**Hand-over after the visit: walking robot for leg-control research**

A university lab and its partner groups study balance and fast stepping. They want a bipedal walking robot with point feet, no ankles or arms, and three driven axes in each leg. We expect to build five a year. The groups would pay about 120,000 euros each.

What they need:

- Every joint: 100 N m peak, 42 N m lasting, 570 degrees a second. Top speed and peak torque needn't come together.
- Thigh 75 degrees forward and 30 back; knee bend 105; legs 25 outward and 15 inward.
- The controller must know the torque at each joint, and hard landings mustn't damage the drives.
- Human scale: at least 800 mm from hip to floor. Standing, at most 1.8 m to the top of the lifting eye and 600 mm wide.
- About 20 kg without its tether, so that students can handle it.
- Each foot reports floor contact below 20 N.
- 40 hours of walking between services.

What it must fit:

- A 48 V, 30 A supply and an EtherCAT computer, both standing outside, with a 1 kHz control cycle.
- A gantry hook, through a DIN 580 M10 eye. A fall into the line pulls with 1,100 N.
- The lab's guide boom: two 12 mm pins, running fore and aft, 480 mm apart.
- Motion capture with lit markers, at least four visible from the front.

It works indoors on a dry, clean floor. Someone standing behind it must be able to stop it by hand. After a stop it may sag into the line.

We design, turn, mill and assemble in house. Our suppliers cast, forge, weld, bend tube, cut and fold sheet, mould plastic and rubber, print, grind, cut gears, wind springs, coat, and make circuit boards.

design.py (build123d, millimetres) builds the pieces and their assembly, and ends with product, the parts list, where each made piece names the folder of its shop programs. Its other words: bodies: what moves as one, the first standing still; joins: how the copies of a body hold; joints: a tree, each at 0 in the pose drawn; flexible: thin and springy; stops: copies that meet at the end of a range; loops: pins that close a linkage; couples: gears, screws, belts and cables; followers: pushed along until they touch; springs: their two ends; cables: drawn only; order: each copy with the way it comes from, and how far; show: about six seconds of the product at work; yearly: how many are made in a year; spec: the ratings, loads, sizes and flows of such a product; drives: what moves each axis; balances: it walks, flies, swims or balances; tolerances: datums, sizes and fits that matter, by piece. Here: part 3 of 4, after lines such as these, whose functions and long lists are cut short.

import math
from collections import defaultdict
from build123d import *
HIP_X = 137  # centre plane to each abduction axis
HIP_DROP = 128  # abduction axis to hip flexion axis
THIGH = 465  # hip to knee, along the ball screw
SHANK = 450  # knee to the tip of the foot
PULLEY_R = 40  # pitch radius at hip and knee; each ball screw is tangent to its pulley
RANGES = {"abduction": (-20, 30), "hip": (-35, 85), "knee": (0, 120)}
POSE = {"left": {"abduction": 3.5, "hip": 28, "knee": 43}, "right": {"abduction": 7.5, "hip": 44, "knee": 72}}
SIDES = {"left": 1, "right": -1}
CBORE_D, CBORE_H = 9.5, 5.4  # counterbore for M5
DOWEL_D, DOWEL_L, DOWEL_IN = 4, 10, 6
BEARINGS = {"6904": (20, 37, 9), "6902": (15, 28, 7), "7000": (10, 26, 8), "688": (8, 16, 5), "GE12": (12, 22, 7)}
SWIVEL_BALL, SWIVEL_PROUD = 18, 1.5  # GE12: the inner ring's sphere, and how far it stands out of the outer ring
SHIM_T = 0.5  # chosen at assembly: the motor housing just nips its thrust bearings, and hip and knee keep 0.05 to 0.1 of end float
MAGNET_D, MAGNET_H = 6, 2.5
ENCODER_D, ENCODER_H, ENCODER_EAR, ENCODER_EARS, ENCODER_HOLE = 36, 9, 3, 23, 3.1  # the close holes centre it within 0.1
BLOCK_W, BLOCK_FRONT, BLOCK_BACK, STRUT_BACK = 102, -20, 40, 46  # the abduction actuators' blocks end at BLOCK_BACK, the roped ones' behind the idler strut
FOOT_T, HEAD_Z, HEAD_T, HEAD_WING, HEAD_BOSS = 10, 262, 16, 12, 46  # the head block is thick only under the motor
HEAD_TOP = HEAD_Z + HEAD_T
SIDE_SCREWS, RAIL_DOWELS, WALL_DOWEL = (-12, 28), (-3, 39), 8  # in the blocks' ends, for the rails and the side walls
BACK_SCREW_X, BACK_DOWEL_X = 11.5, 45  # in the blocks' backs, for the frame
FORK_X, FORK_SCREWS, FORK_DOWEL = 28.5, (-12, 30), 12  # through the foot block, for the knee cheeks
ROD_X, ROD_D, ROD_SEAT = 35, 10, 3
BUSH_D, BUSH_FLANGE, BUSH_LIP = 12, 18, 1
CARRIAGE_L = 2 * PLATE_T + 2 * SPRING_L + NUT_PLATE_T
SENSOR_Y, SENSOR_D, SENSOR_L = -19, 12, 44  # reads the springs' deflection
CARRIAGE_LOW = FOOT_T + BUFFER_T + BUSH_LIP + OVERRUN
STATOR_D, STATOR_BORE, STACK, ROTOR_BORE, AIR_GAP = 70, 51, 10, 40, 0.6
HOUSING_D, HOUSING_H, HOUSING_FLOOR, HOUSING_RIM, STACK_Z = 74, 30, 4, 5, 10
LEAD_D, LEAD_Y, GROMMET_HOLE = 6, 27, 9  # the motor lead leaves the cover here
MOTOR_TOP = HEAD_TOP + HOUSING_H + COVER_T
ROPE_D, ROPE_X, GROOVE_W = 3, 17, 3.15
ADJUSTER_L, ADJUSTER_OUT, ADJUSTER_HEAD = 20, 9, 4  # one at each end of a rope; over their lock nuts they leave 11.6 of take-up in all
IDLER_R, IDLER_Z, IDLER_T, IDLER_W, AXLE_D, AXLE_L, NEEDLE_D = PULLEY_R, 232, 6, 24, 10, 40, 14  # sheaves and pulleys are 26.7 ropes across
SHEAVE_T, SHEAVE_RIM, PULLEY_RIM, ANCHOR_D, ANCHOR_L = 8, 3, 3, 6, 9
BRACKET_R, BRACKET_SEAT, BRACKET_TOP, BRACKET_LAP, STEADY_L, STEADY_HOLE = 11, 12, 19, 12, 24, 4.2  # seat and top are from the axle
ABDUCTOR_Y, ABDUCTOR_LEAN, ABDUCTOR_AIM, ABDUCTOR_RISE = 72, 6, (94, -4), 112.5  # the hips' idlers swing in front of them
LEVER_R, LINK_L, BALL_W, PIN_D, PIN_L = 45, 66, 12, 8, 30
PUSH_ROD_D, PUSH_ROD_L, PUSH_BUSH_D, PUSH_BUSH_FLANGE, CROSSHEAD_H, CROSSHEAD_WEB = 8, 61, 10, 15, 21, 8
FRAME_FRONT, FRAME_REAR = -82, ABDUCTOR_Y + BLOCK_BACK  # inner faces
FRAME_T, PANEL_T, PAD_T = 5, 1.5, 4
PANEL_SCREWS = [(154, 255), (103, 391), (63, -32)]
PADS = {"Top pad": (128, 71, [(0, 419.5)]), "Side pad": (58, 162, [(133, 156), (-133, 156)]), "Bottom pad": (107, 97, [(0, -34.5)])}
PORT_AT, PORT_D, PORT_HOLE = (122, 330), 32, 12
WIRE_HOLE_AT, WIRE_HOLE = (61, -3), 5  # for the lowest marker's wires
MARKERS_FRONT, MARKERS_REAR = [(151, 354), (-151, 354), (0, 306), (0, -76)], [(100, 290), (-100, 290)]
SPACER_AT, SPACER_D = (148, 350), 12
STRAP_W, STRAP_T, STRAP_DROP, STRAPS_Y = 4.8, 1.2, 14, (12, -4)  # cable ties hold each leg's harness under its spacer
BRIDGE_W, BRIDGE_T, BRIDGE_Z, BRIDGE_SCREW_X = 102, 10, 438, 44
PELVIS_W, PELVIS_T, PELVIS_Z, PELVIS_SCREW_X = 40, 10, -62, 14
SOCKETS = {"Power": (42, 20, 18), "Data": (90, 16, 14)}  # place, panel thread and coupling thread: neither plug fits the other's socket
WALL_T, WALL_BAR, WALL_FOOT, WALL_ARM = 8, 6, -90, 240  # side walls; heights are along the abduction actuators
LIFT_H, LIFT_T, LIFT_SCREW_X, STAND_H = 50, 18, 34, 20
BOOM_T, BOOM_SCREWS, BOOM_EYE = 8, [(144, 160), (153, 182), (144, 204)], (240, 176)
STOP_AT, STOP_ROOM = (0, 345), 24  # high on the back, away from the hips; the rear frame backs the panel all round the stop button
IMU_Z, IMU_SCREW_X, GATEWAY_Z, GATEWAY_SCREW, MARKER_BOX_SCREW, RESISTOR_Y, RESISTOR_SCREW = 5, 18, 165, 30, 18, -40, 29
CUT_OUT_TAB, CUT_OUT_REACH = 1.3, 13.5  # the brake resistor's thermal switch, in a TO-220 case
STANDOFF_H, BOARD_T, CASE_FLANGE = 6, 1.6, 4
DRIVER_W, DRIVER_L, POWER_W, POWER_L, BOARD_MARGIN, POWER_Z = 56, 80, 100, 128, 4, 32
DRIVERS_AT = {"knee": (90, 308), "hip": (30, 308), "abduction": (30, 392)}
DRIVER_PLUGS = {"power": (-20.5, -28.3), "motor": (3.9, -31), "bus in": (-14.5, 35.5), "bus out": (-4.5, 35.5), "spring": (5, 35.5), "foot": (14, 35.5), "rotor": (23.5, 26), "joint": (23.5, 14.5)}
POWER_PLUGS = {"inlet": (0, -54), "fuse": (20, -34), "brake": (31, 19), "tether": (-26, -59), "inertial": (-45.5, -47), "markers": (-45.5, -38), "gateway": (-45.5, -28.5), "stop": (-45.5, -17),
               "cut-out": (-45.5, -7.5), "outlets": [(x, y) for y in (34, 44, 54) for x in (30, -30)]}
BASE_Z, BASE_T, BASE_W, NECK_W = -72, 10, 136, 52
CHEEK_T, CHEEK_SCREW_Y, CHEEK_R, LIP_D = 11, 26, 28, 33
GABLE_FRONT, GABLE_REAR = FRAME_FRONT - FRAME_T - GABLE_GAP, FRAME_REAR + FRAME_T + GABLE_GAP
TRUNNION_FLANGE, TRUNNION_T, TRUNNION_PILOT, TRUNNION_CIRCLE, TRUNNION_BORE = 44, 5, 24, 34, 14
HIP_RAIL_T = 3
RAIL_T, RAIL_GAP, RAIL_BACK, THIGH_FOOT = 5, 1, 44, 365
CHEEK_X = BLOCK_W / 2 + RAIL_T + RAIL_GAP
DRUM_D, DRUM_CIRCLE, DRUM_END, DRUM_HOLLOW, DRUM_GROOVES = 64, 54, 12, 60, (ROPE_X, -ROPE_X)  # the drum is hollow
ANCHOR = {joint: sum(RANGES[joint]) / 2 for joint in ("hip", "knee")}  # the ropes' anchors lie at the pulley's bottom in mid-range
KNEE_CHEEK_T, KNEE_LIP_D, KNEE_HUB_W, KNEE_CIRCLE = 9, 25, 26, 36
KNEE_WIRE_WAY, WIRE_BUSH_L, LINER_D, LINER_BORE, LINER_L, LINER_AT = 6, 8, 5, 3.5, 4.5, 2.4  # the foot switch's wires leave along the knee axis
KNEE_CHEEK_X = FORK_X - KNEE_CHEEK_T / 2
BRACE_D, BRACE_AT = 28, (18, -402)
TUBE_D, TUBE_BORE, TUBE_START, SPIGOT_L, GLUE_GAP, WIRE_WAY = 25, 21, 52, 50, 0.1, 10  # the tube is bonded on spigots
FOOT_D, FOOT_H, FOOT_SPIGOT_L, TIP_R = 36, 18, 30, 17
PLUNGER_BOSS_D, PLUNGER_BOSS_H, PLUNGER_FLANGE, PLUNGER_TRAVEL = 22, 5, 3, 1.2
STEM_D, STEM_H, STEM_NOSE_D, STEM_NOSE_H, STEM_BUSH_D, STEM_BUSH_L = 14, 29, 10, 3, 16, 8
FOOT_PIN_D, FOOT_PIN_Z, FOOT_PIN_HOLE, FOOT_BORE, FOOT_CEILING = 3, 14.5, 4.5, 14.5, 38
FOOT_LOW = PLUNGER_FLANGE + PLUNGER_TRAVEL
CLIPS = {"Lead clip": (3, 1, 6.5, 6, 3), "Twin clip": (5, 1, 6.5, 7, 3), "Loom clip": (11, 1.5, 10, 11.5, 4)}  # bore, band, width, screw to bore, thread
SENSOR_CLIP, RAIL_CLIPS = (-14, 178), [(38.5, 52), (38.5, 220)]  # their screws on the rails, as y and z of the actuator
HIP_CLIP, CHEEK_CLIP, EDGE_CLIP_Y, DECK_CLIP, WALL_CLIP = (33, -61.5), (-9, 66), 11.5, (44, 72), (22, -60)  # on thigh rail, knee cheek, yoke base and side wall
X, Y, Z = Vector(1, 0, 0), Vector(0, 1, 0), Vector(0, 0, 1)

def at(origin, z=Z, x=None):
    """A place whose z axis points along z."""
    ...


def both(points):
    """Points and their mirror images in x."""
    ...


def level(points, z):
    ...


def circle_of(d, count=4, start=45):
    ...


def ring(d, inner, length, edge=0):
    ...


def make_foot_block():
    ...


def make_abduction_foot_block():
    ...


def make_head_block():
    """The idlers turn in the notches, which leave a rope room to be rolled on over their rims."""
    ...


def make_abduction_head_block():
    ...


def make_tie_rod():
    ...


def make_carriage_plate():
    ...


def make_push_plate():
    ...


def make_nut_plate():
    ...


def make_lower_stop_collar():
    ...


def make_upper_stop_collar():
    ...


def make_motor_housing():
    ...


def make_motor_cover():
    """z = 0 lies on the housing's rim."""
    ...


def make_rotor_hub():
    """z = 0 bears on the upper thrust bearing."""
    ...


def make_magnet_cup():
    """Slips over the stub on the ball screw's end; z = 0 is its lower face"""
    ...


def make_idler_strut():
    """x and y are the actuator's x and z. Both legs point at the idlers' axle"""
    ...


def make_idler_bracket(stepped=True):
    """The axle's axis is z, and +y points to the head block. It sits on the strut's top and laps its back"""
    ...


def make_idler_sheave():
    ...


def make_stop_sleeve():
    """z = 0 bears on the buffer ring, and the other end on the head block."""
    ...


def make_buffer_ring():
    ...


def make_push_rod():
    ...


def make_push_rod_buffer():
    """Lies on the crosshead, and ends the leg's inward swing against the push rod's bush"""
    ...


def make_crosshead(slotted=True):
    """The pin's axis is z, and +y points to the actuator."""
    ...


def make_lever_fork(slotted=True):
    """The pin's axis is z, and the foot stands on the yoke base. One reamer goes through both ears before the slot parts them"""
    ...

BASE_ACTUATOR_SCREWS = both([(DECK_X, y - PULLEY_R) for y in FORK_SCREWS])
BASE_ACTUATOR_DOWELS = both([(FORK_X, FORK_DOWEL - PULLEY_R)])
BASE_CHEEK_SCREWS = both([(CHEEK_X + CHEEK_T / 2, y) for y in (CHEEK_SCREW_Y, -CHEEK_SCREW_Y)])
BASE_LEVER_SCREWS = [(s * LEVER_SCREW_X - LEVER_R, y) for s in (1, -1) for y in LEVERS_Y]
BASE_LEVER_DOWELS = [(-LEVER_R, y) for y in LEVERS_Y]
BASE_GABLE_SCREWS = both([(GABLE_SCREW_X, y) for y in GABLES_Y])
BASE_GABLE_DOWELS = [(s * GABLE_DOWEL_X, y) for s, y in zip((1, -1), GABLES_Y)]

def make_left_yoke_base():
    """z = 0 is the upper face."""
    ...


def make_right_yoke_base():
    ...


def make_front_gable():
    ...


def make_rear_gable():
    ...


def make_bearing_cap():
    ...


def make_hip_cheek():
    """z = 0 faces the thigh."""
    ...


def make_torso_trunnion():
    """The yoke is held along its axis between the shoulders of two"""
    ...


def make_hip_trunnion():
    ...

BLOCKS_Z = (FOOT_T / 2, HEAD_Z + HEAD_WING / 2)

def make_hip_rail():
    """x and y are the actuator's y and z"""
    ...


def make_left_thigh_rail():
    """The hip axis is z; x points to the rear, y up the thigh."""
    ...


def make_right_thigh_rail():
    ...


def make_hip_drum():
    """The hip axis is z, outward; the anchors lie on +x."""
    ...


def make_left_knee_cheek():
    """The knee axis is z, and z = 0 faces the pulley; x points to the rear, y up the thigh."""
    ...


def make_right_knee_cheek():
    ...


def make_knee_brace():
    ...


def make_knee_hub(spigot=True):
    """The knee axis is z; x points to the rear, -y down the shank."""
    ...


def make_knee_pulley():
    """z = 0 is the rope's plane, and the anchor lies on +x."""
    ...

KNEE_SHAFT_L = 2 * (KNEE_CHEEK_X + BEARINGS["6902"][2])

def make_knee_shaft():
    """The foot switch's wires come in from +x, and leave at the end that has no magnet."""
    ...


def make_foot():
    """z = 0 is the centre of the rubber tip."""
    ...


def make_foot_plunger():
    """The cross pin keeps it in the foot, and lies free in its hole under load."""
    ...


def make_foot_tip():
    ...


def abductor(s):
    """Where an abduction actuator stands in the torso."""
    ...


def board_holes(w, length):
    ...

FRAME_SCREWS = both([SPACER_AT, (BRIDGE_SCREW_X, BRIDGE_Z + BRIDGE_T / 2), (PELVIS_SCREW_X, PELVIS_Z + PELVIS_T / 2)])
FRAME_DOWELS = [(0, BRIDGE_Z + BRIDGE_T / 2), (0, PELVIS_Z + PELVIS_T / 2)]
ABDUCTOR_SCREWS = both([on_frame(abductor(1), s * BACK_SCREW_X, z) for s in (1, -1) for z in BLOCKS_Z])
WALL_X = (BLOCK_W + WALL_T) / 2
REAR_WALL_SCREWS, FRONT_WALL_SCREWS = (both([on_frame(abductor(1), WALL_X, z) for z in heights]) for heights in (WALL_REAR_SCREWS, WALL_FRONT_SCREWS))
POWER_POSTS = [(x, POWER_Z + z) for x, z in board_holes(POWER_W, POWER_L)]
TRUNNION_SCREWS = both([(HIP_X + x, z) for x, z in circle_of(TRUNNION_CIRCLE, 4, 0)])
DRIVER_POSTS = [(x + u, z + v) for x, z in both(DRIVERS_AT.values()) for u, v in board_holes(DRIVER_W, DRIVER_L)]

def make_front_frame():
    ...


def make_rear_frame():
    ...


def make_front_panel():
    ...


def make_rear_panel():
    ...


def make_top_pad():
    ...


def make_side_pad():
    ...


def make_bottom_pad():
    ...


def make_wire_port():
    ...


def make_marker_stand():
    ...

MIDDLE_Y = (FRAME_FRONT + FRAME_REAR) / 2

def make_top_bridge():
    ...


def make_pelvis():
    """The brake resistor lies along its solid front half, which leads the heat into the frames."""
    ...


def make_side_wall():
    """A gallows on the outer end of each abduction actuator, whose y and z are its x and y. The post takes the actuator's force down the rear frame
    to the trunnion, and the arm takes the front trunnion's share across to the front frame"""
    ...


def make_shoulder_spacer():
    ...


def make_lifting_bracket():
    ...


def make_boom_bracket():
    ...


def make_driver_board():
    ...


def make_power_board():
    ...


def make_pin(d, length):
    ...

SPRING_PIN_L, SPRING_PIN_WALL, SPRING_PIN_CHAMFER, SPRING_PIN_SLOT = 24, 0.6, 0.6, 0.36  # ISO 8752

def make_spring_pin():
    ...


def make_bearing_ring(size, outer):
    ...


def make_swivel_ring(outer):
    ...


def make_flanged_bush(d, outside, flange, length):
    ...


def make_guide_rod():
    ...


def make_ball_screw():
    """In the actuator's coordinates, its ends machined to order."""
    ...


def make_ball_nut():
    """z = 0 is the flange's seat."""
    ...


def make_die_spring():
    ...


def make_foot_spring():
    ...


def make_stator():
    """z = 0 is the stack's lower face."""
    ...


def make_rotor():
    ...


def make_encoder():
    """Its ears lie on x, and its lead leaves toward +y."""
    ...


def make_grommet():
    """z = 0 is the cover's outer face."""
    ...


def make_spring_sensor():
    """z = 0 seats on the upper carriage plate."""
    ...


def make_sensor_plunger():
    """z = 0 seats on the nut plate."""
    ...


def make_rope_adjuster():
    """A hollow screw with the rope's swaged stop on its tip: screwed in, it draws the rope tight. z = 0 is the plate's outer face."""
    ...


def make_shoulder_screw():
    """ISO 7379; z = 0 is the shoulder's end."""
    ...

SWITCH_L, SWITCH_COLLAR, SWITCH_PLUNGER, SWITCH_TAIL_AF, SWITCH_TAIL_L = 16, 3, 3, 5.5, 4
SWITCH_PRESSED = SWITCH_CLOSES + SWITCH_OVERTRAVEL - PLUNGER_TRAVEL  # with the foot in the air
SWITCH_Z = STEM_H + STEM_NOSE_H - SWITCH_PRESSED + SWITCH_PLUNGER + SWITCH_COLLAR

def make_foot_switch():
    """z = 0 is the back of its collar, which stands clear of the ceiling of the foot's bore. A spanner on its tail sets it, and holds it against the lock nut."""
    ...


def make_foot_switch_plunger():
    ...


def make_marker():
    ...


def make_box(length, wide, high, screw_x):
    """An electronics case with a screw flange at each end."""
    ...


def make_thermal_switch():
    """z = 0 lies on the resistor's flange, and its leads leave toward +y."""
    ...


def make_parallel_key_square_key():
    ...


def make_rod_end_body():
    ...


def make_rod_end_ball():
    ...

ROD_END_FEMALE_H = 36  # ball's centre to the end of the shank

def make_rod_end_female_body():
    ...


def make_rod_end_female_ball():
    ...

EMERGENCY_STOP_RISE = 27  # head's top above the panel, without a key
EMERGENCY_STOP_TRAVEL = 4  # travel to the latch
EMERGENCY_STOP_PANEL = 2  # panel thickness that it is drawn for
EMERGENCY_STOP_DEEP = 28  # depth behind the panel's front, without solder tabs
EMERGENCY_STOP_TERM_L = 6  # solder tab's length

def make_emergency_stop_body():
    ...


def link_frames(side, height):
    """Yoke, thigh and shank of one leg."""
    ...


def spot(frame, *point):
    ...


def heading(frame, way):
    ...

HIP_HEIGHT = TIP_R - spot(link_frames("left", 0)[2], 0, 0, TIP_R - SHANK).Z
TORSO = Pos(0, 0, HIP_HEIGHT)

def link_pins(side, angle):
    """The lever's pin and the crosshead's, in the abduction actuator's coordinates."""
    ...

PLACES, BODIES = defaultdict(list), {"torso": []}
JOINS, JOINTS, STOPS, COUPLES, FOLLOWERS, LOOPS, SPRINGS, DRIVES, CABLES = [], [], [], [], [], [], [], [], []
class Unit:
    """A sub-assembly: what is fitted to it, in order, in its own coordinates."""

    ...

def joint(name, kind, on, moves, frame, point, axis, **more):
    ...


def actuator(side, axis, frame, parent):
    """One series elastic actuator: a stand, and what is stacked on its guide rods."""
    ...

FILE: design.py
def hip_rails(drive, outward):
    for s in (1, -1):
        drive.dowels([(s * BLOCK_W / 2, RAIL_DOWELS[0], BLOCKS_Z[0])], s * X, drive.foot)
        drive.fit("Hip rail", [at((s * (BLOCK_W + HIP_RAIL_T) / 2 - HIP_RAIL_T / 2, 0, 0), X, Y)], s * X, 10)
        for z, head in zip(BLOCKS_Z, ("Screw", "Screw" if s == outward else "Button screw")):  # low heads where the two hip actuators lean together
            drive.screws(head + " M5x12 with thread lock", [(s * (BLOCK_W / 2 + HIP_RAIL_T), y, z) for y in SIDE_SCREWS], s * X)
    drive.sensor_clip = drive.clip("Lead clip", (outward * (BLOCK_W / 2 + HIP_RAIL_T), *SENSOR_CLIP), outward * X, Z)


def foot_unit(side, frame, tube):
    unit, toe = Unit(side + " foot", frame, side + " shank"), Unit(side + " toe", frame, side + " toe")
    foot = unit.fit("Foot", [Pos()], join=("glue", tube))
    switch = unit.place("Foot switch", [Pos(0, 0, SWITCH_Z)]) + unit.place("Foot switch plunger", [Pos(0, 0, SWITCH_Z + SWITCH_PRESSED)], side + " contact")
    unit.step(switch, -Z, 55)
    for z in (STEM_H - STEM_BUSH_L, FOOT_LOW):
        unit.fit("Foot bush", [Pos(0, 0, z)], -Z, 30, ("press", foot))
    spring = unit.fit("Foot spring", [Pos(0, 0, STEM_H)], -Z, 40)
    plunger = toe.fit("Foot plunger", [Pos()])
    toe.fit("Foot tip", [Pos()], -Z, 15, ("glue", plunger))
    unit.take(toe, -Z, 35)
    pin = unit.fit("Foot pin", [at((0, SPRING_PIN_L / 2, FOOT_PIN_Z), Y, X)], Y, 30, ("press", foot))
    unit.fit("Thin nut M8 with thread lock", [Pos(0, 0, FOOT_H + FOOT_SPIGOT_L)], Z, 12)
    joint(toe.name, "slide", unit.body, toe.body, frame, (0, 0, FOOT_PIN_Z), Z, range=[0, PLUNGER_TRAVEL])
    STOPS.extend({"joint": toe.name, "at": end, "between": plunger + other} for end, other in ((0, pin), (PLUNGER_TRAVEL, foot)))
    joint(side + " contact", "slide", unit.body, side + " contact", frame, (0, 0, FOOT_CEILING), Z, range=[0, PLUNGER_TRAVEL])
    FOLLOWERS.append({"joint": side + " contact", "between": switch[1:] + plunger, "toward": -1})
    SPRINGS.append({"copy": spring[0], "from": [toe.body, list(spot(frame, 0, 0, STEM_H))], "to": [unit.body, list(spot(frame, 0, 0, FOOT_CEILING))]})
    return unit


def shank_unit(side, frame):
    s, unit = SIDES[side], Unit(side + " shank", frame, side + " shank")
    hub = unit.fit("Knee hub", [at((0, 0, 0), X, Y)])
    axle = Unit(side + " knee shaft", frame, unit.body)
    shaft = axle.fit("Knee shaft", [at((0, 0, 0), s * X, -Z)], join=("glue", hub))
    axle.fit("Wire liner", [at((0, 0, -LINER_AT), -Z)], -Z, 8, ("press", shaft))
    unit.take(axle, X, 50)
    anchor = Vector(0, -math.sin(math.radians(ANCHOR["knee"])), -math.cos(math.radians(ANCHOR["knee"])))
    for k in (1, -1):
        place = at((k * ROPE_X, 0, 0), k * X, anchor)
        pulley = unit.fit("Knee pulley", [place], k * X, 22)
        unit.screws("Countersunk screw M5x16 with thread lock", [spot(place, x, y, SHEAVE_T / 2) for x, y in circle_of(KNEE_CIRCLE, 4, 0)], k * X)
        unit.fit("Rope anchor", [place * at((PULLEY_R + PULLEY_RIM, 0, 0), -X)], anchor, 12, ("press", pulley))
        unit.fit("Knee shim", [at((k * (KNEE_CHEEK_X - SHIM_T), 0, 0), k * X)], k * X, 12)
    unit.fit("Encoder magnet", [at((s * (KNEE_SHAFT_L / 2 - MAGNET_H), 0, 0), s * X)], s * X, 5, ("glue", shaft))
    unit.fit("Wire bush", [at((-s * KNEE_SHAFT_L / 2, 0, 0), -s * X)], -s * X, 12, ("press", shaft))
    tube = unit.fit("Shank tube", [Pos(0, 0, TIP_R + FOOT_H - SHANK)], -Z, SPIGOT_L + 5, ("glue", hub))
    unit.take(foot_unit(side, frame * Pos(0, 0, TIP_R - SHANK), tube), -Z, FOOT_SPIGOT_L + 15)
    unit.shaft = shaft
    return unit

def thigh_unit(side, frame, shank_frame):
    s, body = SIDES[side], side + " thigh"
    inside = frame * Pos(0, 0, -THIGH_FOOT)
    fork, knee_z, brace = Unit(side + " knee fork", inside, body), THIGH_FOOT - THIGH, (BRACE_AT[0], BRACE_AT[1] + THIGH_FOOT)
    shank, cheeks = shank_unit(side, shank_frame), []
    fork.take(shank)
    for k, piece in ((1, "Left knee cheek"), (-1, "Right knee cheek")):
        place, cheek = at((k * KNEE_CHEEK_X, PULLEY_R, knee_z), k * X, k * Y), Unit(f"{side} {piece.lower()}", inside, body)
        cheeks += cheek.fit(piece, [place])
        rings = cheek.bearing("6902", place, -k * X, 10, shank.body)
        JOINS.extend([[rings[1], cheeks[-1], "press"], [rings[0], shank.shaft[0], "press"]])
        cheek.dowels([(k * FORK_X, FORK_DOWEL, 0)], Z, cheeks[-1:])
        fork.take(cheek, k * X, 15)
        if k > 0:
            fork.fit("Knee brace", [at((-KNEE_CHEEK_X, *brace), X)], -X, 10)
        fork.screws("Screw M5x20 with thread lock", [(k * (KNEE_CHEEK_X + KNEE_CHEEK_T), *brace)], k * X)
    knee_encoder = fork.encoder(at((s * (KNEE_CHEEK_X + KNEE_CHEEK_T), PULLEY_R, knee_z), s * X, -s * Z))

    unit, drive = Unit(body, inside, body), actuator(side, "knee", inside, body)
    unit.take(fork)
    unit.take(drive.stand, Z, 20)
    unit.screws("Screw M5x16 with thread lock", level(both([(FORK_X, y) for y in FORK_SCREWS]), FOOT_T - CBORE_H), Z)
    unit.steps += drive.steps
    unit.trunnions = []
    for k, piece in ((1, "Left thigh rail"), (-1, "Right thigh rail")):
        place, rail = at((k * BLOCK_W / 2, 0, THIGH_FOOT), k * X, k * Y), Unit(f"{side} {piece.lower()}", inside, body)
        rail.fit(piece, [place])
        unit.trunnions += rail.fit("Hip trunnion", [place], -k * X, 18)
        rail.screws("Screw M4x10 with thread lock", [spot(place, x, y, -TRUNNION_T) for x, y in circle_of(TRUNNION_CIRCLE, 4, 0)], -k * X)
        rail.fit("Hip shim", [place * Pos(0, 0, RAIL_T + RAIL_GAP - SHIM_T)], k * X, 12)
        if k == s:
            rail.fit("Encoder magnet", [place * Pos(0, 0, RAIL_T + RAIL_GAP + BEARINGS["6904"][2] - MAGNET_H)], k * X, 5, ("glue", unit.trunnions[-1:]))
        unit.dowels([(k * BLOCK_W / 2, y, BLOCKS_Z[0]) for y in RAIL_DOWELS], k * X, drive.foot)
        unit.take(rail, k * X, 15)
        unit.screws("Screw M5x16 with thread lock", [(k * (BLOCK_W / 2 + RAIL_T), y, z) for y in SIDE_SCREWS for z in BLOCKS_Z], k * X)
        if k > 0:
            anchor = Vector(0, math.sin(math.radians(ANCHOR["hip"])), -math.cos(math.radians(ANCHOR["hip"])))
            spool, hub = Unit(side + " hip drum", inside, body), at((0, 0, THIGH_FOOT), s * X, anchor)
            drum = spool.fit("Hip drum", [hub])
            spool.fit("Rope anchor", [hub * at((PULLEY_R + PULLEY_RIM, 0, z), -X) for z in DRUM_GROOVES], anchor, 12, ("press", drum))
            unit.take(spool, -X, 12)
        unit.screws("Countersunk screw M5x16 with thread lock", [spot(hub, x, y, k * s * (BLOCK_W / 2 + RAIL_T)) for x, y in circle_of(DRUM_CIRCLE)], k * X)
    cheek_x, rail_x = s * (KNEE_CHEEK_X + KNEE_CHEEK_T), s * (BLOCK_W / 2 + RAIL_T)
    unit.foot_clip = unit.clip("Lead clip", (-cheek_x, PULLEY_R, knee_z + ENCODER_EARS), -s * X, Y)  # in the thread that an encoder would take
    unit.twin_clips = [unit.clip("Twin clip", point, s * X, Y) for point in [(cheek_x, PULLEY_R + CHEEK_CLIP[0], knee_z + CHEEK_CLIP[1]), *[(rail_x, *p) for p in RAIL_CLIPS]]]
    drive.sensor_clip = unit.clip("Lead clip", (rail_x, *SENSOR_CLIP), s * X, Z)
    unit.loom_clip = unit.clip("Loom clip", (rail_x, HIP_CLIP[0], THIGH_FOOT + HIP_CLIP[1]), s * X, Z)
    unit.drive, unit.knee_encoder = drive, knee_encoder
    return unit


def leg_unit(side):
    s, body = SIDES[side], side + " yoke"
    yoke, thigh_frame, shank_frame = link_frames(side, HIP_HEIGHT)
    unit, thigh = Unit(side + " leg", yoke, body), thigh_unit(side, thigh_frame, shank_frame)
    flip = lambda points, z: [(s * x, y, z) for x, y in points]
    unit.take(thigh)
    for k, trunnion_copy in zip((1, -1), thigh.trunnions):
        place, cheek = at((k * CHEEK_X, 0, -HIP_DROP), k * X, k * Y), Unit(f"{side} hip cheek {'outer' if k == s else 'inner'}", yoke, body)
        plate = cheek.fit("Hip cheek", [place])
        rings = cheek.bearing("6904", place, -k * X, 12, thigh.body)
        JOINS.extend([[rings[1], plate[0], "press"], [rings[0], trunnion_copy, "press"]])
        cheek.dowels([(k * (CHEEK_X + CHEEK_T / 2), 0, BASE_Z - BASE_T)], Z, plate)
        if k == s:
            unit.hip_encoder = cheek.encoder(at((k * (CHEEK_X + CHEEK_T), 0, -HIP_DROP), k * X, -k * Z))
        unit.take(cheek, k * X, 15)
    deck = Unit(side + " yoke base", yoke, body)
    base = deck.fit(side.capitalize() + " yoke base", [Pos(0, 0, BASE_Z)])
    deck.dowels(flip(BASE_ACTUATOR_DOWELS + BASE_LEVER_DOWELS, BASE_Z), Z, base)
    deck.fit("Lever fork", [at((-s * LEVER_R, ABDUCTOR_Y, 0), -s * Y, s * X)], Z, 8)
    deck.screws("Screw M5x20 with thread lock", flip(BASE_LEVER_SCREWS, BASE_Z - BASE_T), -Z)
    unit.drive = actuator(side, "hip", yoke * Pos(0, -PULLEY_R, BASE_Z), body)
    unit.drive.steps = unit.drive.stand.steps + unit.drive.steps
    hip_rails(unit.drive, s)
    deck.take(unit.drive, Z, 20)
    deck.screws("Screw M5x12 with thread lock", level(BASE_ACTUATOR_SCREWS, BASE_Z - BASE_T + CBORE_H), -Z)
    unit.take(deck, Z, 10)
    unit.screws("Screw M5x16 with thread lock", flip(BASE_CHEEK_SCREWS, BASE_Z - CBORE_H), Z)
    unit.edge_clip = unit.clip("Loom clip", (s * (BASE_W / 2 + 1), EDGE_CLIP_Y, BASE_Z - BASE_T / 2), s * X, -Y)
    unit.deck_clip = unit.clip("Loom clip", flip([DECK_CLIP], BASE_Z)[0], Z, Y)
    unit.thigh, unit.base, unit.frames = thigh, base, (yoke, thigh_frame, shank_frame)
    for axis, on, moves, frame, way in (("abduction", "torso", body, yoke, -s * Y), ("hip", body, thigh.body, thigh_frame, -X), ("knee", thigh.body, side + " shank", shank_frame, X)):
        joint(f"{side} {axis}", "hinge", on, moves, frame, (0, 0, 0), way, range=[end - POSE[side][axis] for end in RANGES[axis]])
    return unit


def abduction_unit(side):
    """The actuator with its crosshead, link and side wall."""
    s = SIDES[side]
    frame, carriage, link = TORSO * abductor(s), side + " abduction carriage", side + " link"
    unit, (low, high) = actuator(side, "abduction", frame, "torso"), link_pins(side, POSE[side]["abduction"])
    unit.steps = unit.stand.steps + unit.steps
    unit.fit("Crosshead", [at(high, -Y, X)], -Z, 10, body=carriage)
    unit.fit("Screw M5x16 with thread lock", [at((x, 0, high.Z + CROSSHEAD_H - CROSSHEAD_WEB), -Z) for x in (ROPE_X, -ROPE_X)], -Z, 24, body=carriage)
    rod, along = Unit(link, frame, link), (high - low).normalized()
    rod.step(rod.place("Female rod end", [at(high, along, Y.cross(along))]) + rod.place("Female rod end ball", [Pos(high)], carriage))
    rod.fit("Thin nut M8", [at(high - along * ROD_END_FEMALE_H, -along)], -along, 5)
    rod.step(rod.place("Male rod end", [at(low, -along, along.cross(Y))]) + rod.place("Male rod end ball", [Pos(low)], side + " yoke"), -along, 20)
    unit.take(rod, -Z, 30)
    unit.fit("Shoulder screw", [at(high + Y * PIN_L / 2, -Y)], -Y, 45, body=carriage)
    unit.fit("Lock nut M6", [at(high + Y * PIN_L / 2, Y)], Y, 12, body=carriage)
    unit.dowels([(s * BLOCK_W / 2, WALL_DOWEL, BLOCKS_Z[0])], s * X, unit.foot)
    unit.fit("Side wall", [at((s * WALL_X - WALL_T / 2, 0, 0), X, Y)], s * X, 10)
    unit.screws("Screw M5x16 with thread lock", [(s * (BLOCK_W / 2 + WALL_T), y, z) for y in SIDE_SCREWS for z in BLOCKS_Z], s * X)
    unit.loom_clip = unit.clip("Loom clip", (s * (BLOCK_W / 2 + WALL_T), *WALL_CLIP), s * X, -Y)
    unit.dowels([(s * BACK_DOWEL_X, BLOCK_BACK, BLOCKS_Z[0])], Y, unit.foot)
    joint(link, "hinge", carriage, link, frame, high, Y)
    LOOPS.append({"between": [link, side + " yoke"], "at": list(spot(frame, *low)), "axis": [0, 1, 0]})
    return unit


FRONT, REAR = at((0, FRAME_FRONT, 0), -Y, X), at((0, FRAME_REAR, 0), Y, -X)
DRIVERS = {(side, axis): at((s * x, FRAME_FRONT + STANDOFF_H, z), Y, -X) for side, s in SIDES.items() for axis, (x, z) in DRIVERS_AT.items()}
POWER = at((0, FRAME_REAR - STANDOFF_H, POWER_Z), -Y, X)
GATEWAY = at((0, FRAME_REAR, GATEWAY_Z), -Y, Z)
RESISTOR = at((0, RESISTOR_Y, PELVIS_Z + PELVIS_T), Z, Y)
CUT_OUT = RESISTOR * Pos(RESISTOR_SCREW, 0, CASE_FLANGE)
MARKER_BOX = at((0, MIDDLE_Y - 6, BRIDGE_Z), -Z, X)
BUTTON = REAR * Pos(*STOP_AT, FRAME_T + PANEL_T)
TOP_MARKER = (0, FRAME_FRONT + 8, BRIDGE_Z + BRIDGE_T + STAND_H)


def face(points, side, z):
    return [spot(side, x, y, z) for x, y in points]


def torso_side(unit, side, name):
    """A frame with its two trunnions."""
    out, pins = heading(side, Z), {}
    unit.fit(name + " frame", [side])
    for leg, s in SIDES.items():
        pins[leg] = unit.fit("Torso trunnion", [at((s * HIP_X, side.position.Y, 0), out)], -out, 25)
    unit.screws("Screw M4x10 with thread lock", face(TRUNNION_SCREWS, side, -TRUNNION_T), -out)
    return pins


def cover(side, piece, markers):
    """A panel with all that is glued to it."""
    unit, out, skin = Unit(piece.lower(), TORSO, "torso"), heading(side, Z), FRAME_T + PANEL_T
    sheet = unit.fit(piece, [side * Pos(0, 0, FRAME_T)])
    pads = {name: unit.fit(name, [side * Pos(x, z, skin) for x, z in PADS[name][2]], out, 10, ("glue", sheet)) for name in PADS}
    unit.fit("Wire port", [side * Pos(x, z, skin) for x, z in both([PORT_AT])], out, 10, ("glue", sheet))
    for x, z in markers:
        unit.fit("Marker", [side * Pos(x, z, skin + PAD_T * (z < 0))], out, 10, ("glue", pads["Bottom pad"] if z < 0 else sheet))
    return unit


def screw_on(unit, skin, side):
    unit.take(skin, heading(side, Z), 60)
    unit.screws("Button screw M3x6", face(both(PANEL_SCREWS), side, FRAME_T + PANEL_T), heading(side, Z))


def robot():
    unit, legs, abductors = Unit("robot", TORSO, "torso"), {side: leg_unit(side) for side in SIDES}, {side: abduction_unit(side) for side in SIDES}
    rear_pins = torso_side(unit, REAR, "Rear")
    unit.fit("Encoder magnet", [at((s * HIP_X, GABLE_REAR + BEARINGS["GE12"][2] + SWIVEL_PROUD - MAGNET_H, 0), Y) for s in SIDES.values()], Y, 5, ("glue", [p[0] for p in rear_pins.values()]))
    unit.fit("Boom bracket", [at((0, FRAME_REAR - BOOM_T * (s < 0), 0), -s * Y, s * X) for s in SIDES.values()], -Y, 10)
    unit.screws("Countersunk screw M5x12 with thread lock", face(both(BOOM_SCREWS), REAR, FRAME_T), Y)
    unit.fit("Bus gateway", [GATEWAY], -Y, 10)
    unit.screws("Screw M3x8 with nylon patch", face(both([(GATEWAY_SCREW, 0)]), GATEWAY, CASE_FLANGE), -Y)
    unit.fit("Standoff", [at(p, -Y) for p in face(POWER_POSTS, REAR, 0)], -Y, 8)
    unit.fit("Power board", [POWER], -Y, 10)
    unit.screws("Screw M3x6 with thread lock", face(board_holes(POWER_W, POWER_L), POWER, BOARD_T), -Y)
    for drive in abductors.values():
        unit.take(drive, -Y, 100)
    unit.screws("Countersunk screw M5x16 with thread lock", face(ABDUCTOR_SCREWS + REAR_WALL_SCREWS, REAR, FRAME_T), Y)

    pelvis = Unit("pelvis", TORSO, "torso")
    plate = pelvis.fit("Pelvis", [Pos(0, 0, PELVIS_Z)])
    for kind, (y, *_) in SOCKETS.items():
        pelvis.fit(kind + " socket", [Pos(0, y, PELVIS_Z)], -Z, 15)
    pelvis.fit("Brake resistor", [RESISTOR], Z, 10)
    pelvis.fit("Thermal switch", [CUT_OUT], Z, 10)
    pelvis.screws("Screw M3x10 with thread lock", [spot(RESISTOR, -RESISTOR_SCREW, 0, CASE_FLANGE), spot(CUT_OUT, 0, 0, CUT_OUT_TAB)], Z)
    bridge = Unit("bridge", TORSO, "torso")
    top = bridge.fit("Top bridge", [Pos(0, 0, BRIDGE_Z)])
    bridge.fit("Lifting bracket", [at((0, MIDDLE_Y, BRIDGE_Z + BRIDGE_T), -Y, X)], Z, 10)
    bridge.screws("Screw M5x20 with thread lock", both([(LIFT_SCREW_X, MIDDLE_Y, BRIDGE_Z)]), -Z)
    bridge.fit("Eye bolt", [Pos(0, MIDDLE_Y, BRIDGE_Z + BRIDGE_T + LIFT_H)], Z, 20)
    bridge.fit("Marker driver", [MARKER_BOX], -Z, 10)
    bridge.screws("Screw M3x8 with nylon patch", face(both([(MARKER_BOX_SCREW, 0)]), MARKER_BOX, CASE_FLANGE), -Z)
    stand = bridge.fit("Marker stand", [Pos(TOP_MARKER) * Pos(0, 0, -STAND_H)], Z, 10, ("glue", top))
    bridge.fit("Marker", [Pos(TOP_MARKER)], Z, 10, ("glue", stand))
    for part, copy, (_, z) in zip((bridge, pelvis), (top, plate), FRAME_DOWELS):
        part.dowels([(0, FRAME_REAR, z)], Y, copy)
        part.dowels([(0, FRAME_FRONT, z)], -Y, copy)
        unit.take(part, -Y, 10)
    spacers = unit.fit("Shoulder spacer", [at((x, FRAME_FRONT, z), Y) for x, z in both([SPACER_AT])], -Y, 10)
    unit.screws("Countersunk screw M5x16 with thread lock", face(FRAME_SCREWS, REAR, FRAME_T), Y)

    chest = Unit("chest", TORSO, "torso")
    front_pins = torso_side(chest, FRONT, "Front")
    chest.fit("Standoff", [at(p, Y) for p in face(DRIVER_POSTS, FRONT, 0)], Y, 8)
    chest.fit("Driver board", list(DRIVERS.values()), Y, 10)
    chest.screws("Screw M3x6 with thread lock", face(DRIVER_POSTS, FRONT, -STANDOFF_H - BOARD_T), Y)
    chest.fit("Inertial unit", [at((0, FRAME_FRONT, IMU_Z), Y, -X)], Y, 10)
    chest.screws("Screw M3x8 with nylon patch", face(both([(IMU_SCREW_X, IMU_Z)]), FRONT, -CASE_FLANGE), Y)
    unit.take(chest, -Y, 30)
    unit.screws("Countersunk screw M5x16 with thread lock", face(FRAME_SCREWS + FRONT_WALL_SCREWS, FRONT, FRAME_T), -Y)
    screw_on(unit, cover(FRONT, "Front panel", MARKERS_FRONT), FRONT)

    for side, leg in legs.items():
        s, hip = SIDES[side], Unit(side + " hip", leg.frame, leg.body)
        unit.take(leg, s * X, 250)
        for y, out, pin, (dowel_x, dowel_y) in ((GABLE_FRONT, -Y, front_pins[side], BASE_GABLE_DOWELS[0]), (GABLE_REAR, Y, rear_pins[side], BASE_GABLE_DOWELS[1])):
            place, gable = at((0, y, 0), out, Z.cross(out)), Unit(f"{side} {'rear' if y > 0 else 'front'} gable", leg.frame, leg.body)
            plate = gable.fit("Rear gable" if y > 0 else "Front gable", [place])
            rings = gable.bearing("GE12", place, -out, 12, "torso")
            JOINS.extend([[rings[1], plate[0], "press"], [rings[0], pin[0], "press"]])
            if y > 0:
                leg.abduction_encoder = gable.encoder(place * Pos(0, 0, CHEEK_T) * Rot(0, 0, 90 * s))
                hip.fit("Shoulder screw", [at((-s * LEVER_R, ABDUCTOR_Y - PIN_L / 2, 0), Y)], Y, 80)
                hip.fit("Lock nut M6", [at((-s * LEVER_R, ABDUCTOR_Y - PIN_L / 2, 0), -Y)], -Y, 12)
            hip.take(gable, out, 15)
            if y < 0:
                hip.fit("Bearing cap", [place * Pos(0, 0, CHEEK_T - PANEL_T)], out, 5, ("glue", plate))
            hip.fit("Dowel", [Pos(s * dowel_x, dowel_y, BASE_Z - DOWEL_L + DOWEL_IN)], -Z, 18, ("press", plate))
        hip.screws("Screw M5x20 with thread lock", level(BASE_GABLE_SCREWS, BASE_Z - BASE_T), -Z)
        unit.steps += hip.steps
    unit.fit("Cable tie", [at((x, y, z), Y, -Z) for y in STRAPS_Y for x, z in both([SPACER_AT])], join=("tie", spacers))
    unit.steps[-1]["in_place"] = "tied"
    back = cover(REAR, "Rear panel", MARKERS_REAR)
    back.step(back.place("Stop button", [BUTTON]) + back.place("Stop button head", [BUTTON], "stop head"), Y, 20)
    back.fit("Stop button nut", [BUTTON * Pos(0, 0, EMERGENCY_STOP_PANEL - PANEL_T)], -Y, 12)
    back.fit("Stop button contacts", [BUTTON], -Y, 12)
    joint("stop", "slide", "torso", "stop head", TORSO * BUTTON, (0, 0, EMERGENCY_STOP_RISE), -Z, range=[0, EMERGENCY_STOP_TRAVEL])
    screw_on(unit, back, REAR)
    for kind, (y, *_) in SOCKETS.items():
        unit.fit(kind + " plug", [Pos(0, y, PELVIS_Z - 14)], -Z, 12)
    return unit, legs, abductors


ROBOT, LEGS, ABDUCTORS = robot()


# ================================================================ ropes and harness
def rope(through):
    CABLES.append({"d": ROPE_D, "finish": "steel", "through": [[body, list(point), list(way)] for body, point, way in through]})


def ropes(drive, child, drop):
    """Two loops from the carriage round the joint's pulley, drop below the foot block, and back over the idlers."""
    frame, parent, carriage = drive.frame, drive.body, drive.name.replace("actuator", "carriage")
    anchor = 150 - math.degrees((drive.low - CARRIAGE_LOW) / PULLEY_R)
    for x in (ROPE_X, -ROPE_X):
        def on(body, r, z, angle):
            c, s = math.cos(math.radians(angle)), math.sin(math.radians(angle))
            return body, spot(frame, x, r - r * c, z - r * s), heading(frame, (0, s, -c))

        def wrap(start, end, bodies):
            return [on(body, PULLEY_R, -drop, angle) for body, angle in zip(sorted(2 * bodies, key=bodies.index), (start, start + 12, end - 12, end))]

        down, gap = heading(frame, -Z), math.degrees(ANCHOR_D / 2 / PULLEY_R)
        rope([(carriage, spot(frame, x, 0, drive.low - ADJUSTER_OUT - ADJUSTER_HEAD), down), *wrap(0, anchor - gap, (parent, child))])
        over = [on(parent, IDLER_R, IDLER_Z, 180 + 30 * k) for k in range(7)]
        rope([*wrap(anchor + gap, 180, (child, parent)), *over, (carriage, spot(frame, x, 0, drive.low + CARRIAGE_L + ADJUSTER_OUT + ADJUSTER_HEAD), down)])


def cable(d, corners, finish="black rubber", radius=None):
    """Straight runs between corners (body, point), joined by bends of over three diameters' radius. A corner in a bundle brings its own radius."""
    points, radii = [c[1] for c in corners], [c[2] if len(c) > 2 else radius or 3.4 * d for c in corners]
    ways = [(b - a).normalized() for a, b in zip(points, points[1:])]
    cuts = [0, *(r * math.tan(math.radians(a.get_angle(b)) / 2) for r, a, b in zip(radii[1:], ways, ways[1:])), 0]
    fits = [min(1, 0.96 * (b - a).length / max(u + v, 0.01)) for a, b, u, v in zip(points, points[1:], cuts, cuts[1:])]
    through = [[corners[0][0], list(points[0]), list(ways[0])]]
    for k in range(1, len(points) - 1):
        cut = max(cuts[k] * min(fits[k - 1], fits[k]), 1)
        through += [[corners[k][0], list(points[k] - ways[k - 1] * cut), list(ways[k - 1])], [corners[k][0], list(points[k] + ways[k] * cut), list(ways[k])]]
    CABLES.append({"d": d, "finish": finish, "through": through + [[corners[-1][0], list(points[-1]), list(ways[-1])]]})


def lane(path, offset, radius):
    """The corners of one lead in a bundle that follows path, and that it joins at this offset from the middle."""
    ways, corners = [(b - a).normalized() for (_, a), (_, b) in zip(path, path[1:])], []
    for (body, point), a, b in zip(path, [ways[0], *ways], [*ways, ways[-1]]):
        mitred = offset - a * offset.dot(a + b) / a.dot(a + b)
        corners.append((body, point + mitred, radius))
        offset = mitred - b * mitred.dot(b)
    return corners


def pair(corners, finish, radius=None, apart=(0.5, 0.5, 0.5), d=1.4):
    """The two wires of a switch or a lamp."""
    for s in (1, -1):
        cable(d, [(body, point + s * Vector(apart)) for body, point in corners], finish, radius or 7)


def run(body, frame, *points):
    return [(body, spot(frame, *p)) for p in points]


def plug(side, axis, name, rise=45):
    """The last two corners of a cable that ends on a driver board."""
    return run("torso", TORSO * DRIVERS[side, axis], (*DRIVER_PLUGS[name], rise), (*DRIVER_PLUGS[name], BOARD_T))


def power_plug(point, rise):
    """The first two corners of a cable that starts on the power board."""
    return run("torso", TORSO * POWER, (*point, BOARD_T), (*point, rise))


def encoder_lead(body, place, length=14):
    return run(body, place, (8, 19, ENCODER_H / 2), (8, 19 + length, ENCODER_H / 2))


def motor_lead(drive, rise):
    return run(drive.body, drive.lid, (0, LEAD_Y, HEAD_TOP + STACK_Z + STACK + 6.2 - MOTOR_TOP), (0, LEAD_Y, rise))


def sensor_lead(drive, reach=-36):
    top = drive.low + CARRIAGE_L + SENSOR_L - 6
    return run(drive.name.replace("actuator", "carriage"), drive.frame, (0, SENSOR_Y - SENSOR_D / 2, top), (0, reach, top))


def gripped(body, clip, way, before, after):
    """The corners on both sides of a clip, for a lead that passes it along way."""
    along = heading(clip, Y) * math.copysign(1, heading(clip, Y).dot(way))
    return [(body, clip.position - along * before), (body, clip.position + along * after)]


LOOM_BEND, LOOM_APEX, FOOT_WIRE_D = 3.4 * LEAD_D, 98, 1.4  # the loom crosses the hip axis this far from the thigh's middle
LOOM_LANES = {"knee motor": (-2.5, 0), "foot": (1.5, 0.8), "foot return": (1.5, -0.8),
              **dict(zip(("knee spring", "knee joint", "knee rotor", "hip joint", "hip spring"), circle_of(8, 8, -90)))}
TWIN_LANES = {"knee joint": (1, 0), "foot": (-1.4, 0.75), "foot return": (-1.4, -0.75)}


def harness(side):
    """Every lead in a leg's loom is clipped on both sides of each joint, and crosses the joint on its axis, so that no slack comes and goes beside the ropes."""
    s, leg, abductor_drive = SIDES[side], LEGS[side], ABDUCTORS[side]
    (yoke, thigh, shank), knee, hip = leg.frames, leg.thigh.drive, leg.drive
    in_yoke = lambda *points: run(leg.body, yoke, *[(s * x, y, z) for x, y, z in points])
    in_thigh = lambda *points: run(knee.body, thigh, *[(s * x, y, z) for x, y, z in points])
    in_torso = lambda *points: run("torso", TORSO, *[(s * x, y, z) for x, y, z in points])
    tied = lambda x, drop, y=82: in_torso(*[(SPACER_AT[0] + x, end, SPACER_AT[1] - drop) for end in (y, -28)])
    loop = lambda shift: in_torso((138 + shift, 15, 282), (150 + shift, 70, 295))  # the hip motor swings 220 under it
    up, back, out = heading(thigh, Z), heading(thigh, Y), heading(thigh, s * X)
    ropes(knee, side + " shank", THIGH - THIGH_FOOT)
    ropes(hip, knee.body, HIP_DROP + BASE_Z)

    trunk = (gripped(knee.body, leg.thigh.loom_clip, -back, 40, 30) + in_yoke((LOOM_APEX, 0, -HIP_DROP)) + gripped(leg.body, leg.edge_clip, Z, 14, 29)
             + gripped(leg.body, leg.deck_clip, -s * X, 32, 33) + in_yoke((0, DECK_CLIP[1] + CLIPS["Loom clip"][3], 0)) + gripped("torso", abductor_drive.loom_clip, Z, 14, 150))
    branch = [corner for clip, reach in zip(leg.thigh.twin_clips, ((13, 10), (58, 10), (10, 20))) for corner in gripped(knee.body, clip, up, *reach)]
    del branch[3:5]  # the two clips on the rail are in line
    loom = lambda name: lane(trunk, out * LOOM_LANES[name][0] + up * LOOM_LANES[name][1], LOOM_BEND)
    twin = lambda name: lane(branch, out * TWIN_LANES[name][0] + back * TWIN_LANES[name][1], 10)
    deck = lambda name: loom(name)[5:]

    def sensed(drive, reach, after):
        return sensor_lead(drive, reach) + gripped(drive.body, drive.sensor_clip, heading(drive.frame, Y), SENSOR_CLIP[0] - reach, after)

    cable(LEAD_D, motor_lead(knee, 22) + in_thigh((0, 73, -33)) + loom("knee motor") + tied(3, 9) + plug(side, "knee", "motor"))
    cable(3, encoder_lead(knee.body, knee.lid, 62) + loom("knee rotor") + tied(-1.5, 13.5) + plug(side, "knee", "rotor"))
    cable(3, sensed(knee, -48, 44) + in_thigh((66, 32, -135)) + loom("knee spring") + tied(-3, 16.3) + plug(side, "knee", "spring"))
    cable(3, encoder_lead(knee.body, leg.thigh.knee_encoder, 13) + in_thigh((38, 72, -436)) + twin("knee joint") + loom("knee joint") + tied(0, 16.3) + plug(side, "knee", "joint"))
    for name, k in (("foot", 1), ("foot return", -1)):
        apart = k * FOOT_WIRE_D / 2
        inside = run(side + " shank", shank, (0, apart, TIP_R - SHANK + SWITCH_Z + SWITCH_L + SWITCH_TAIL_L), (0, apart, 0), (-s * 56, apart, 0))
        held = [(body, point + back * apart) for body, point in gripped(knee.body, leg.thigh.foot_clip, up, 43, 12)]
        pigtail = [(*corner, 9) for corner in inside[2:] + in_thigh((-55, 46 + apart, -486)) + held[:1]]  # takes up the knee's twist
        across = pigtail + held[1:] + in_thigh((-36, 56 + apart, -413), (35, 56 + apart, -413))
        cable(FOOT_WIRE_D, inside[:2] + across + [(*twin(name)[0][:2], 4.5)] + twin(name)[1:] + loom(name) + tied(apart, 18.6) + plug(side, "knee", "foot"), "yellow plastic")
    cable(3, encoder_lead(leg.body, leg.hip_encoder, 30) + in_yoke((90, 86, -80)) + deck("hip joint") + tied(3, 16.3) + plug(side, "hip", "joint"))
    cable(3, sensed(hip, -36, 30) + in_yoke((62, -5, -25), (76, 50, -45)) + deck("hip spring") + tied(4.4, 13.5) + plug(side, "hip", "spring"))
    cable(LEAD_D, motor_lead(hip, 25) + loop(0) + tied(-3, 9, 70) + plug(side, "hip", "motor", 50))
    cable(3, encoder_lead(leg.body, hip.lid, 32) + loop(6) + tied(-4.4, 13.5, 70) + plug(side, "hip", "rotor"))
    cable(LEAD_D, motor_lead(abductor_drive, 15)[:1] + run("torso", abductor_drive.lid, (0, LEAD_Y, 17), (0, LEAD_Y + 35, 17)) + plug(side, "abduction", "motor"))
    cable(3, encoder_lead("torso", abductor_drive.lid, 45) + plug(side, "abduction", "rotor"))
    cable(3, sensor_lead(abductor_drive) + in_torso((30, 28, 290)) + plug(side, "abduction", "spring"))
    cable(3, encoder_lead(leg.body, leg.abduction_encoder, 16) + in_torso((186, 132, 24), (180, 96, 44), (155, 96, 80)) + tied(1.5, 13.5, 96) + in_torso((95, -28, 340)) + plug(side, "abduction", "joint"))
    for k, (axis, (x, y)) in enumerate(zip(DRIVERS_AT, ((9.5, 56), (3.2, 56), (6.5, 64)))):
        cable(LEAD_D, power_plug(POWER_PLUGS["outlets"][2 * k + (s < 0)], FRAME_REAR - STANDOFF_H - y) + in_torso((x, y, 135), (x, y, 285 + 8 * k)) + plug(side, axis, "power"))


def torso_wiring():
    inside = lambda *points: run("torso", TORSO, *points)
    power = lambda name, rise, shift=0: [(body, point + shift * X) for body, point in power_plug(POWER_PLUGS[name], rise)]
    socket_top, skin = PELVIS_Z + PELVIS_T + 2, FRAME_FRONT - FRAME_T - PANEL_T
    chain = [("left", "knee"), ("left", "hip"), ("right", "hip"), ("right", "knee"), ("right", "abduction"), ("left", "abduction")]
    gateway = lambda x, z, y=82: inside((x, FRAME_REAR - 14, GATEWAY_Z + z), (x, y, GATEWAY_Z + z))
    cable(3, gateway(8, 18) + inside((14, 74, 315)) + plug(*chain[0], "bus in"), "grey plastic")
    for a, b in zip(chain, chain[1:]):
        cable(3, plug(*a, "bus out", 22)[::-1] + plug(*b, "bus in", 22), "grey plastic")
    supply, data = SOCKETS["Power"][0], SOCKETS["Data"][0]
    for x, finish in ((3.6, "red plastic"), (-3.6, "black plastic")):
        cable(4, power("inlet", FRAME_REAR - STANDOFF_H - supply, x) + inside((x, supply, socket_top)), finish)
    cable(4, inside((3, data, socket_top), (3, data, -37), (13, 58, -37), (13, 48, 100)) + gateway(8, -18, 74)[::-1])
    cable(4, inside((-3, data, socket_top), (-3, data, -36), (-1, 57, -37)) + power("tether", 49)[::-1], "grey plastic")
    cable(3, power("gateway", 32) + inside((-12, 74, 100)) + gateway(-8, -18, 78)[::-1])
    for k, (x, y) in enumerate([(4.4, 6.7), (-4.4, 6.7), (-4.4, -6.7), (4.4, -6.7)]):
        shift, tab = 1.25 * (k - 1.5), run("torso", TORSO * BUTTON, (x, y, -EMERGENCY_STOP_DEEP - EMERGENCY_STOP_TERM_L), (x, y, -48))
        cable(1, tab + inside((shift, 71, 300), (shift, 71, 60)) + [(body, point + shift * Z) for body, point in power("stop", 35)[::-1]], "red plastic")
    for k in (1, -1):
        cable(2.6, run("torso", TORSO * RESISTOR, (14 + 2 * k, -12, 7), (14 + 2 * k, -26, 7)) + inside((26, 45, 2.5 * k - 30))
              + [(body, point + 2.5 * k * Z) for body, point in power("brake", 55)[::-1]], "white plastic")
        cable(1.4, run("torso", TORSO * CUT_OUT, (2.5 * k, CUT_OUT_REACH, 2.5), (2.5 * k, CUT_OUT_REACH + 12, 2.5)) + inside((-38, 58, k - 20))
              + [(body, point + k * Z) for body, point in power("cut-out", 40)[::-1]], "red plastic")
    imu = lambda x: inside((x, FRAME_FRONT + 12, IMU_Z + 6), (x, -50, IMU_Z + 6))
    cable(3, imu(4) + inside((4, 48, 20), (0, 48, 110)) + gateway(0, -8, 74)[::-1])
    cable(2, imu(-4) + inside((-30, 63, -5)) + power("inertial", 30)[::-1])
    box = lambda x: inside((x, MIDDLE_Y - 6, BRIDGE_Z - 40), (x, MIDDLE_Y - 6, BRIDGE_Z - 12))
    cable(2, gateway(-8, 18) + inside((-8, 76, 315), (-4, 9, 340)) + box(-4))
    cable(2, power("markers", 28) + inside((-14, 76, 105), (-12, 76, 315), (-6, 9, 340)) + box(-7))

    outside = lambda *points: inside(*[(x, skin - lift, z) for x, z, lift in points])
    x, z = PORT_AT
    inward = lambda s: outside((s * x, z, 12), (s * x, z, -32)) + box(6 * s)
    cable(3, outside((0, 299, 2), (-2, 270, 3), (-72, 222, 3), (-98, 256, 4), (-x, z - 22, 12)) + inward(-1), "grey plastic", 12)
    cable(3, outside((6, 299, 2), (72, 236, 3), (160, 258, 6), (152, 290, 8), (x + 12, z - 16, 12)) + inward(1), "grey plastic", 12)
    pair(inside((-9, TOP_MARKER[1], TOP_MARKER[2] + 2), (-45, TOP_MARKER[1] - 10, 468)) + outside((-72, 432, 8), (-108, 385, 5), (-x + 2, z + 22, 12), (-x, z + 2, 12), (-x, z + 2, -45)) + box(-9), "grey plastic", 12)
    for s in (1, -1):
        pair(outside((s * 142, 354, 2), (s * 132, 354, 5), (s * (x + 2), z + 9, 10), (s * (x + 2), z, 10), (s * (x + 2), z, -38)) + box(11 * s), "grey plastic")
        back = FRAME_REAR + FRAME_T + PANEL_T
        pair(inside((s * 100, back + 2, 297), (s * 106, back + 10, 310), (s * x, back + 10, z), (s * x, -10, z)) + box(3 * s), "grey plastic")
    pair(outside((7, -73, PAD_T + 1.5), (55, -35, PAD_T + 1.5), (59, -20, 1.5), (*WIRE_HOLE_AT, 2), (*WIRE_HOLE_AT, -16), (28, 15, -30), (24, 20, -100))
         + inside((20, 45, 100), (0, 45, 130), (0, 45, 300), (0, 9, 340)) + box(0), "black plastic", 4.5)

    floor = 5 - HIP_HEIGHT
    for y, shift, d in ((supply, 0, 10), (data, 16, 8)):  # the tether hangs to the floor and leads to the supply, the computer and the hand-held stop
        cable(d, inside((0, y, PELVIS_Z - 48), (0, y, -190), (-130 + shift, y + 90, -400), (-220 + shift, y + 270, -780), (-350 + shift, y + 420, floor), (-430 + shift, y + 600, floor)), radius=120)


for leg_side in SIDES:
    harness(leg_side)
torso_wiring()


def copies(piece, shape):
    return [place * shape for place in PLACES[piece]]


if __name__ == "__main__":
    assembly = Compound(children=[
        *copies("Front frame", make_front_frame()),  # Front frame
        *copies("Rear frame", make_rear_frame()),  # Rear frame
        *copies("Front panel", make_front_panel()),  # Front panel
        *copies("Rear panel", make_rear_panel()),  # Rear panel
        *copies("Top pad", make_top_pad()),  # Top pad
        *copies("Side pad", make_side_pad()),  # Side pad
        *copies("Bottom pad", make_bottom_pad()),  # Bottom pad
        *copies("Wire port", make_wire_port()),  # Wire port

        *copies("Marker stand", make_marker_stand()),  # Marker stand
        *copies("Top bridge", make_top_bridge()),  # Top bridge
        *copies("Pelvis", make_pelvis()),  # Pelvis
        *copies("Side wall", make_side_wall()),  # Side wall
        *copies("Shoulder spacer", make_shoulder_spacer()),  # Shoulder spacer
        *copies("Lifting bracket", make_lifting_bracket()),  # Lifting bracket
        *copies("Boom bracket", make_boom_bracket()),  # Boom bracket
        *copies("Driver board", make_driver_board()),  # Driver board
        *copies("Power board", make_power_board()),  # Power board
        *copies("Torso trunnion", make_torso_trunnion()),  # Torso trunnion
        *copies("Foot block", make_foot_block()),  # Foot block
        *copies("Head block", make_head_block()),  # Head block
        *copies("Abduction foot block", make_abduction_foot_block()),  # Abduction foot block
        *copies("Abduction head block", make_abduction_head_block()),  # Abduction head block
        *copies("Guide rod", make_guide_rod()),  # Guide rod
        *copies("Tie rod", make_tie_rod()),  # Tie rod
        *copies("Carriage plate", make_carriage_plate()),  # Carriage plate
        *copies("Push plate", make_push_plate()),  # Push plate
        *copies("Nut plate", make_nut_plate()),  # Nut plate
        *copies("Lower stop collar", make_lower_stop_collar()),  # Lower stop collar
        *copies("Upper stop collar", make_upper_stop_collar()),  # Upper stop collar
        *copies("Motor housing", make_motor_housing()),  # Motor housing
        *copies("Motor cover", make_motor_cover()),  # Motor cover
        *copies("Rotor hub", make_rotor_hub()),  # Rotor hub
        *copies("Magnet cup", make_magnet_cup()),  # Magnet cup
        *copies("Idler strut", make_idler_strut()),  # Idler strut
        *copies("Idler bracket", make_idler_bracket()),  # Idler bracket
        *copies("Idler sheave", make_idler_sheave()),  # Idler sheave
        *copies("Stop sleeve", make_stop_sleeve()),  # Stop sleeve
        *copies("Buffer ring", make_buffer_ring()),  # Buffer ring
        *copies("Push rod", make_push_rod()),  # Push rod
        *copies("Push rod buffer", make_push_rod_buffer()),  # Push rod buffer
        *copies("Crosshead", make_crosshead()),  # Crosshead
        *copies("Lever fork", make_lever_fork()),  # Lever fork
        *copies("Left yoke base", make_left_yoke_base()),  # Left yoke base
        *copies("Right yoke base", make_right_yoke_base()),  # Right yoke base
        *copies("Front gable", make_front_gable()),  # Front gable
        *copies("Rear gable", make_rear_gable()),  # Rear gable
        *copies("Bearing cap", make_bearing_cap()),  # Bearing cap
        *copies("Hip cheek", make_hip_cheek()),  # Hip cheek
        *copies("Hip trunnion", make_hip_trunnion()),  # Hip trunnion
        *copies("Hip rail", make_hip_rail()),  # Hip rail
        *copies("Left thigh rail", make_left_thigh_rail()),  # Left thigh rail
        *copies("Right thigh rail", make_right_thigh_rail()),  # Right thigh rail
        *copies("Hip drum", make_hip_drum()),  # Hip drum
        *copies("Left knee cheek", make_left_knee_cheek()),  # Left knee cheek
        *copies("Right knee cheek", make_right_knee_cheek()),  # Right knee cheek
        *copies("Knee brace", make_knee_brace()),  # Knee brace
        *copies("Knee hub", make_knee_hub()),  # Knee hub
        *copies("Knee pulley", make_knee_pulley()),  # Knee pulley
        *copies("Knee shaft", make_knee_shaft()),  # Knee shaft
        *copies("Foot", make_foot()),  # Foot
        *copies("Foot plunger", make_foot_plunger()),  # Foot plunger
        *copies("Foot tip", make_foot_tip()),  # Foot tip
        *copies("Motor stator", make_stator()),  # Motor stator
        *copies("Motor rotor", make_rotor()),  # Motor rotor
        *copies("Ball screw", make_ball_screw()),  # Ball screw
        *copies("Ball nut", make_ball_nut()),  # Ball nut
        *copies("Die spring", make_die_spring()),  # Die spring
        *copies("Carriage bush", make_flanged_bush(ROD_D, BUSH_D, BUSH_FLANGE, 15)),  # Carriage bush
        *copies("Nut plate bush", ring(BUSH_D, ROD_D + 0.06, 20)),  # Nut plate bush
        *copies("Push rod bush", make_flanged_bush(PUSH_ROD_D, PUSH_BUSH_D, PUSH_BUSH_FLANGE, 10)),  # Push rod bush
        *copies("Key", make_parallel_key_square_key()),  # Key
        *copies("Bearing 6904 inner ring", make_bearing_ring("6904", False)),  # Bearing 6904 inner ring
        *copies("Bearing 6904 outer ring", make_bearing_ring("6904", True)),  # Bearing 6904 outer ring
        *copies("Bearing 6902 inner ring", make_bearing_ring("6902", False)),  # Bearing 6902 inner ring
        *copies("Bearing 6902 outer ring", make_bearing_ring("6902", True)),  # Bearing 6902 outer ring
        *copies("Bearing 7000 inner ring", make_bearing_ring("7000", False)),  # Bearing 7000 inner ring
        *copies("Bearing 7000 outer ring", make_bearing_ring("7000", True)),  # Bearing 7000 outer ring
        *copies("Bearing 688 inner ring", make_bearing_ring("688", False)),  # Bearing 688 inner ring
        *copies("Bearing 688 outer ring", make_bearing_ring("688", True)),  # Bearing 688 outer ring
        *copies("Bearing GE12 inner ring", make_swivel_ring(False)),  # Bearing GE12 inner ring
        *copies("Bearing GE12 outer ring", make_swivel_ring(True)),  # Bearing GE12 outer ring
        *copies("Thrust shim", ring(25, 18, SHIM_T)),  # Thrust shim
        *copies("Hip shim", ring(25, 20.1, SHIM_T)),  # Hip shim
        *copies("Knee shim", ring(19, 15.1, SHIM_T)),  # Knee shim
        *copies("Needle bearing", ring(NEEDLE_D, AXLE_D + 0.04, 10)),  # Needle bearing
        *copies("Idler axle", make_pin(AXLE_D, AXLE_L)),  # Idler axle
        *copies("Steady pin", make_pin(DOWEL_D, STEADY_L)),  # Steady pin
        *copies("Rope adjuster", make_rope_adjuster()),  # Rope adjuster
        *copies("Rope anchor", make_pin(ANCHOR_D, ANCHOR_L)),  # Rope anchor
        *copies("Male rod end", make_rod_end_body()),  # Male rod end
        *copies("Male rod end ball", make_rod_end_ball()),  # Male rod end ball
        *copies("Female rod end", make_rod_end_female_body()),  # Female rod end
        *copies("Female rod end ball", make_rod_end_female_ball()),  # Female rod end ball
        *copies("Shoulder screw", make_shoulder_screw()),  # Shoulder screw
        *copies("Shank tube", ring(TUBE_D, TUBE_BORE, SHANK - TIP_R - FOOT_H - TUBE_START)),  # Shank tube
        *copies("Grommet", make_grommet()),  # Grommet
        *copies("Encoder", make_encoder()),  # Encoder
        *copies("Encoder magnet", make_pin(MAGNET_D, MAGNET_H)),  # Encoder magnet
        *copies("Spring sensor", make_spring_sensor()),  # Spring sensor
        *copies("Spring sensor plunger", make_sensor_plunger()),  # Spring sensor plunger
        *copies("Foot switch", make_foot_switch()),  # Foot switch
        *copies("Foot switch plunger", make_foot_switch_plunger()),  # Foot switch plunger
        *copies("Foot bush", ring(STEM_BUSH_D, STEM_D + 0.04, STEM_BUSH_L)),  # Foot bush
        *copies("Foot spring", make_foot_spring()),  # Foot spring
        *copies("Foot pin", make_spring_pin()),  # Foot pin
        *copies("Inertial unit", make_box(28, 24, 12, IMU_SCREW_X)),  # Inertial unit
        *copies("Bus gateway", make_box(52, 32, 14, GATEWAY_SCREW)),  # Bus gateway
        *copies("Brake resistor", make_box(46, 24, 14, RESISTOR_SCREW)),  # Brake resistor
        *copies("Thermal switch", make_thermal_switch()),  # Thermal switch
        *copies("Marker driver", make_box(26, 26, 12, MARKER_BOX_SCREW)),  # Marker driver
        *copies("Marker", make_marker()),  # Marker
        *copies("Stop button", make_emergency_stop_body()),  # Stop button
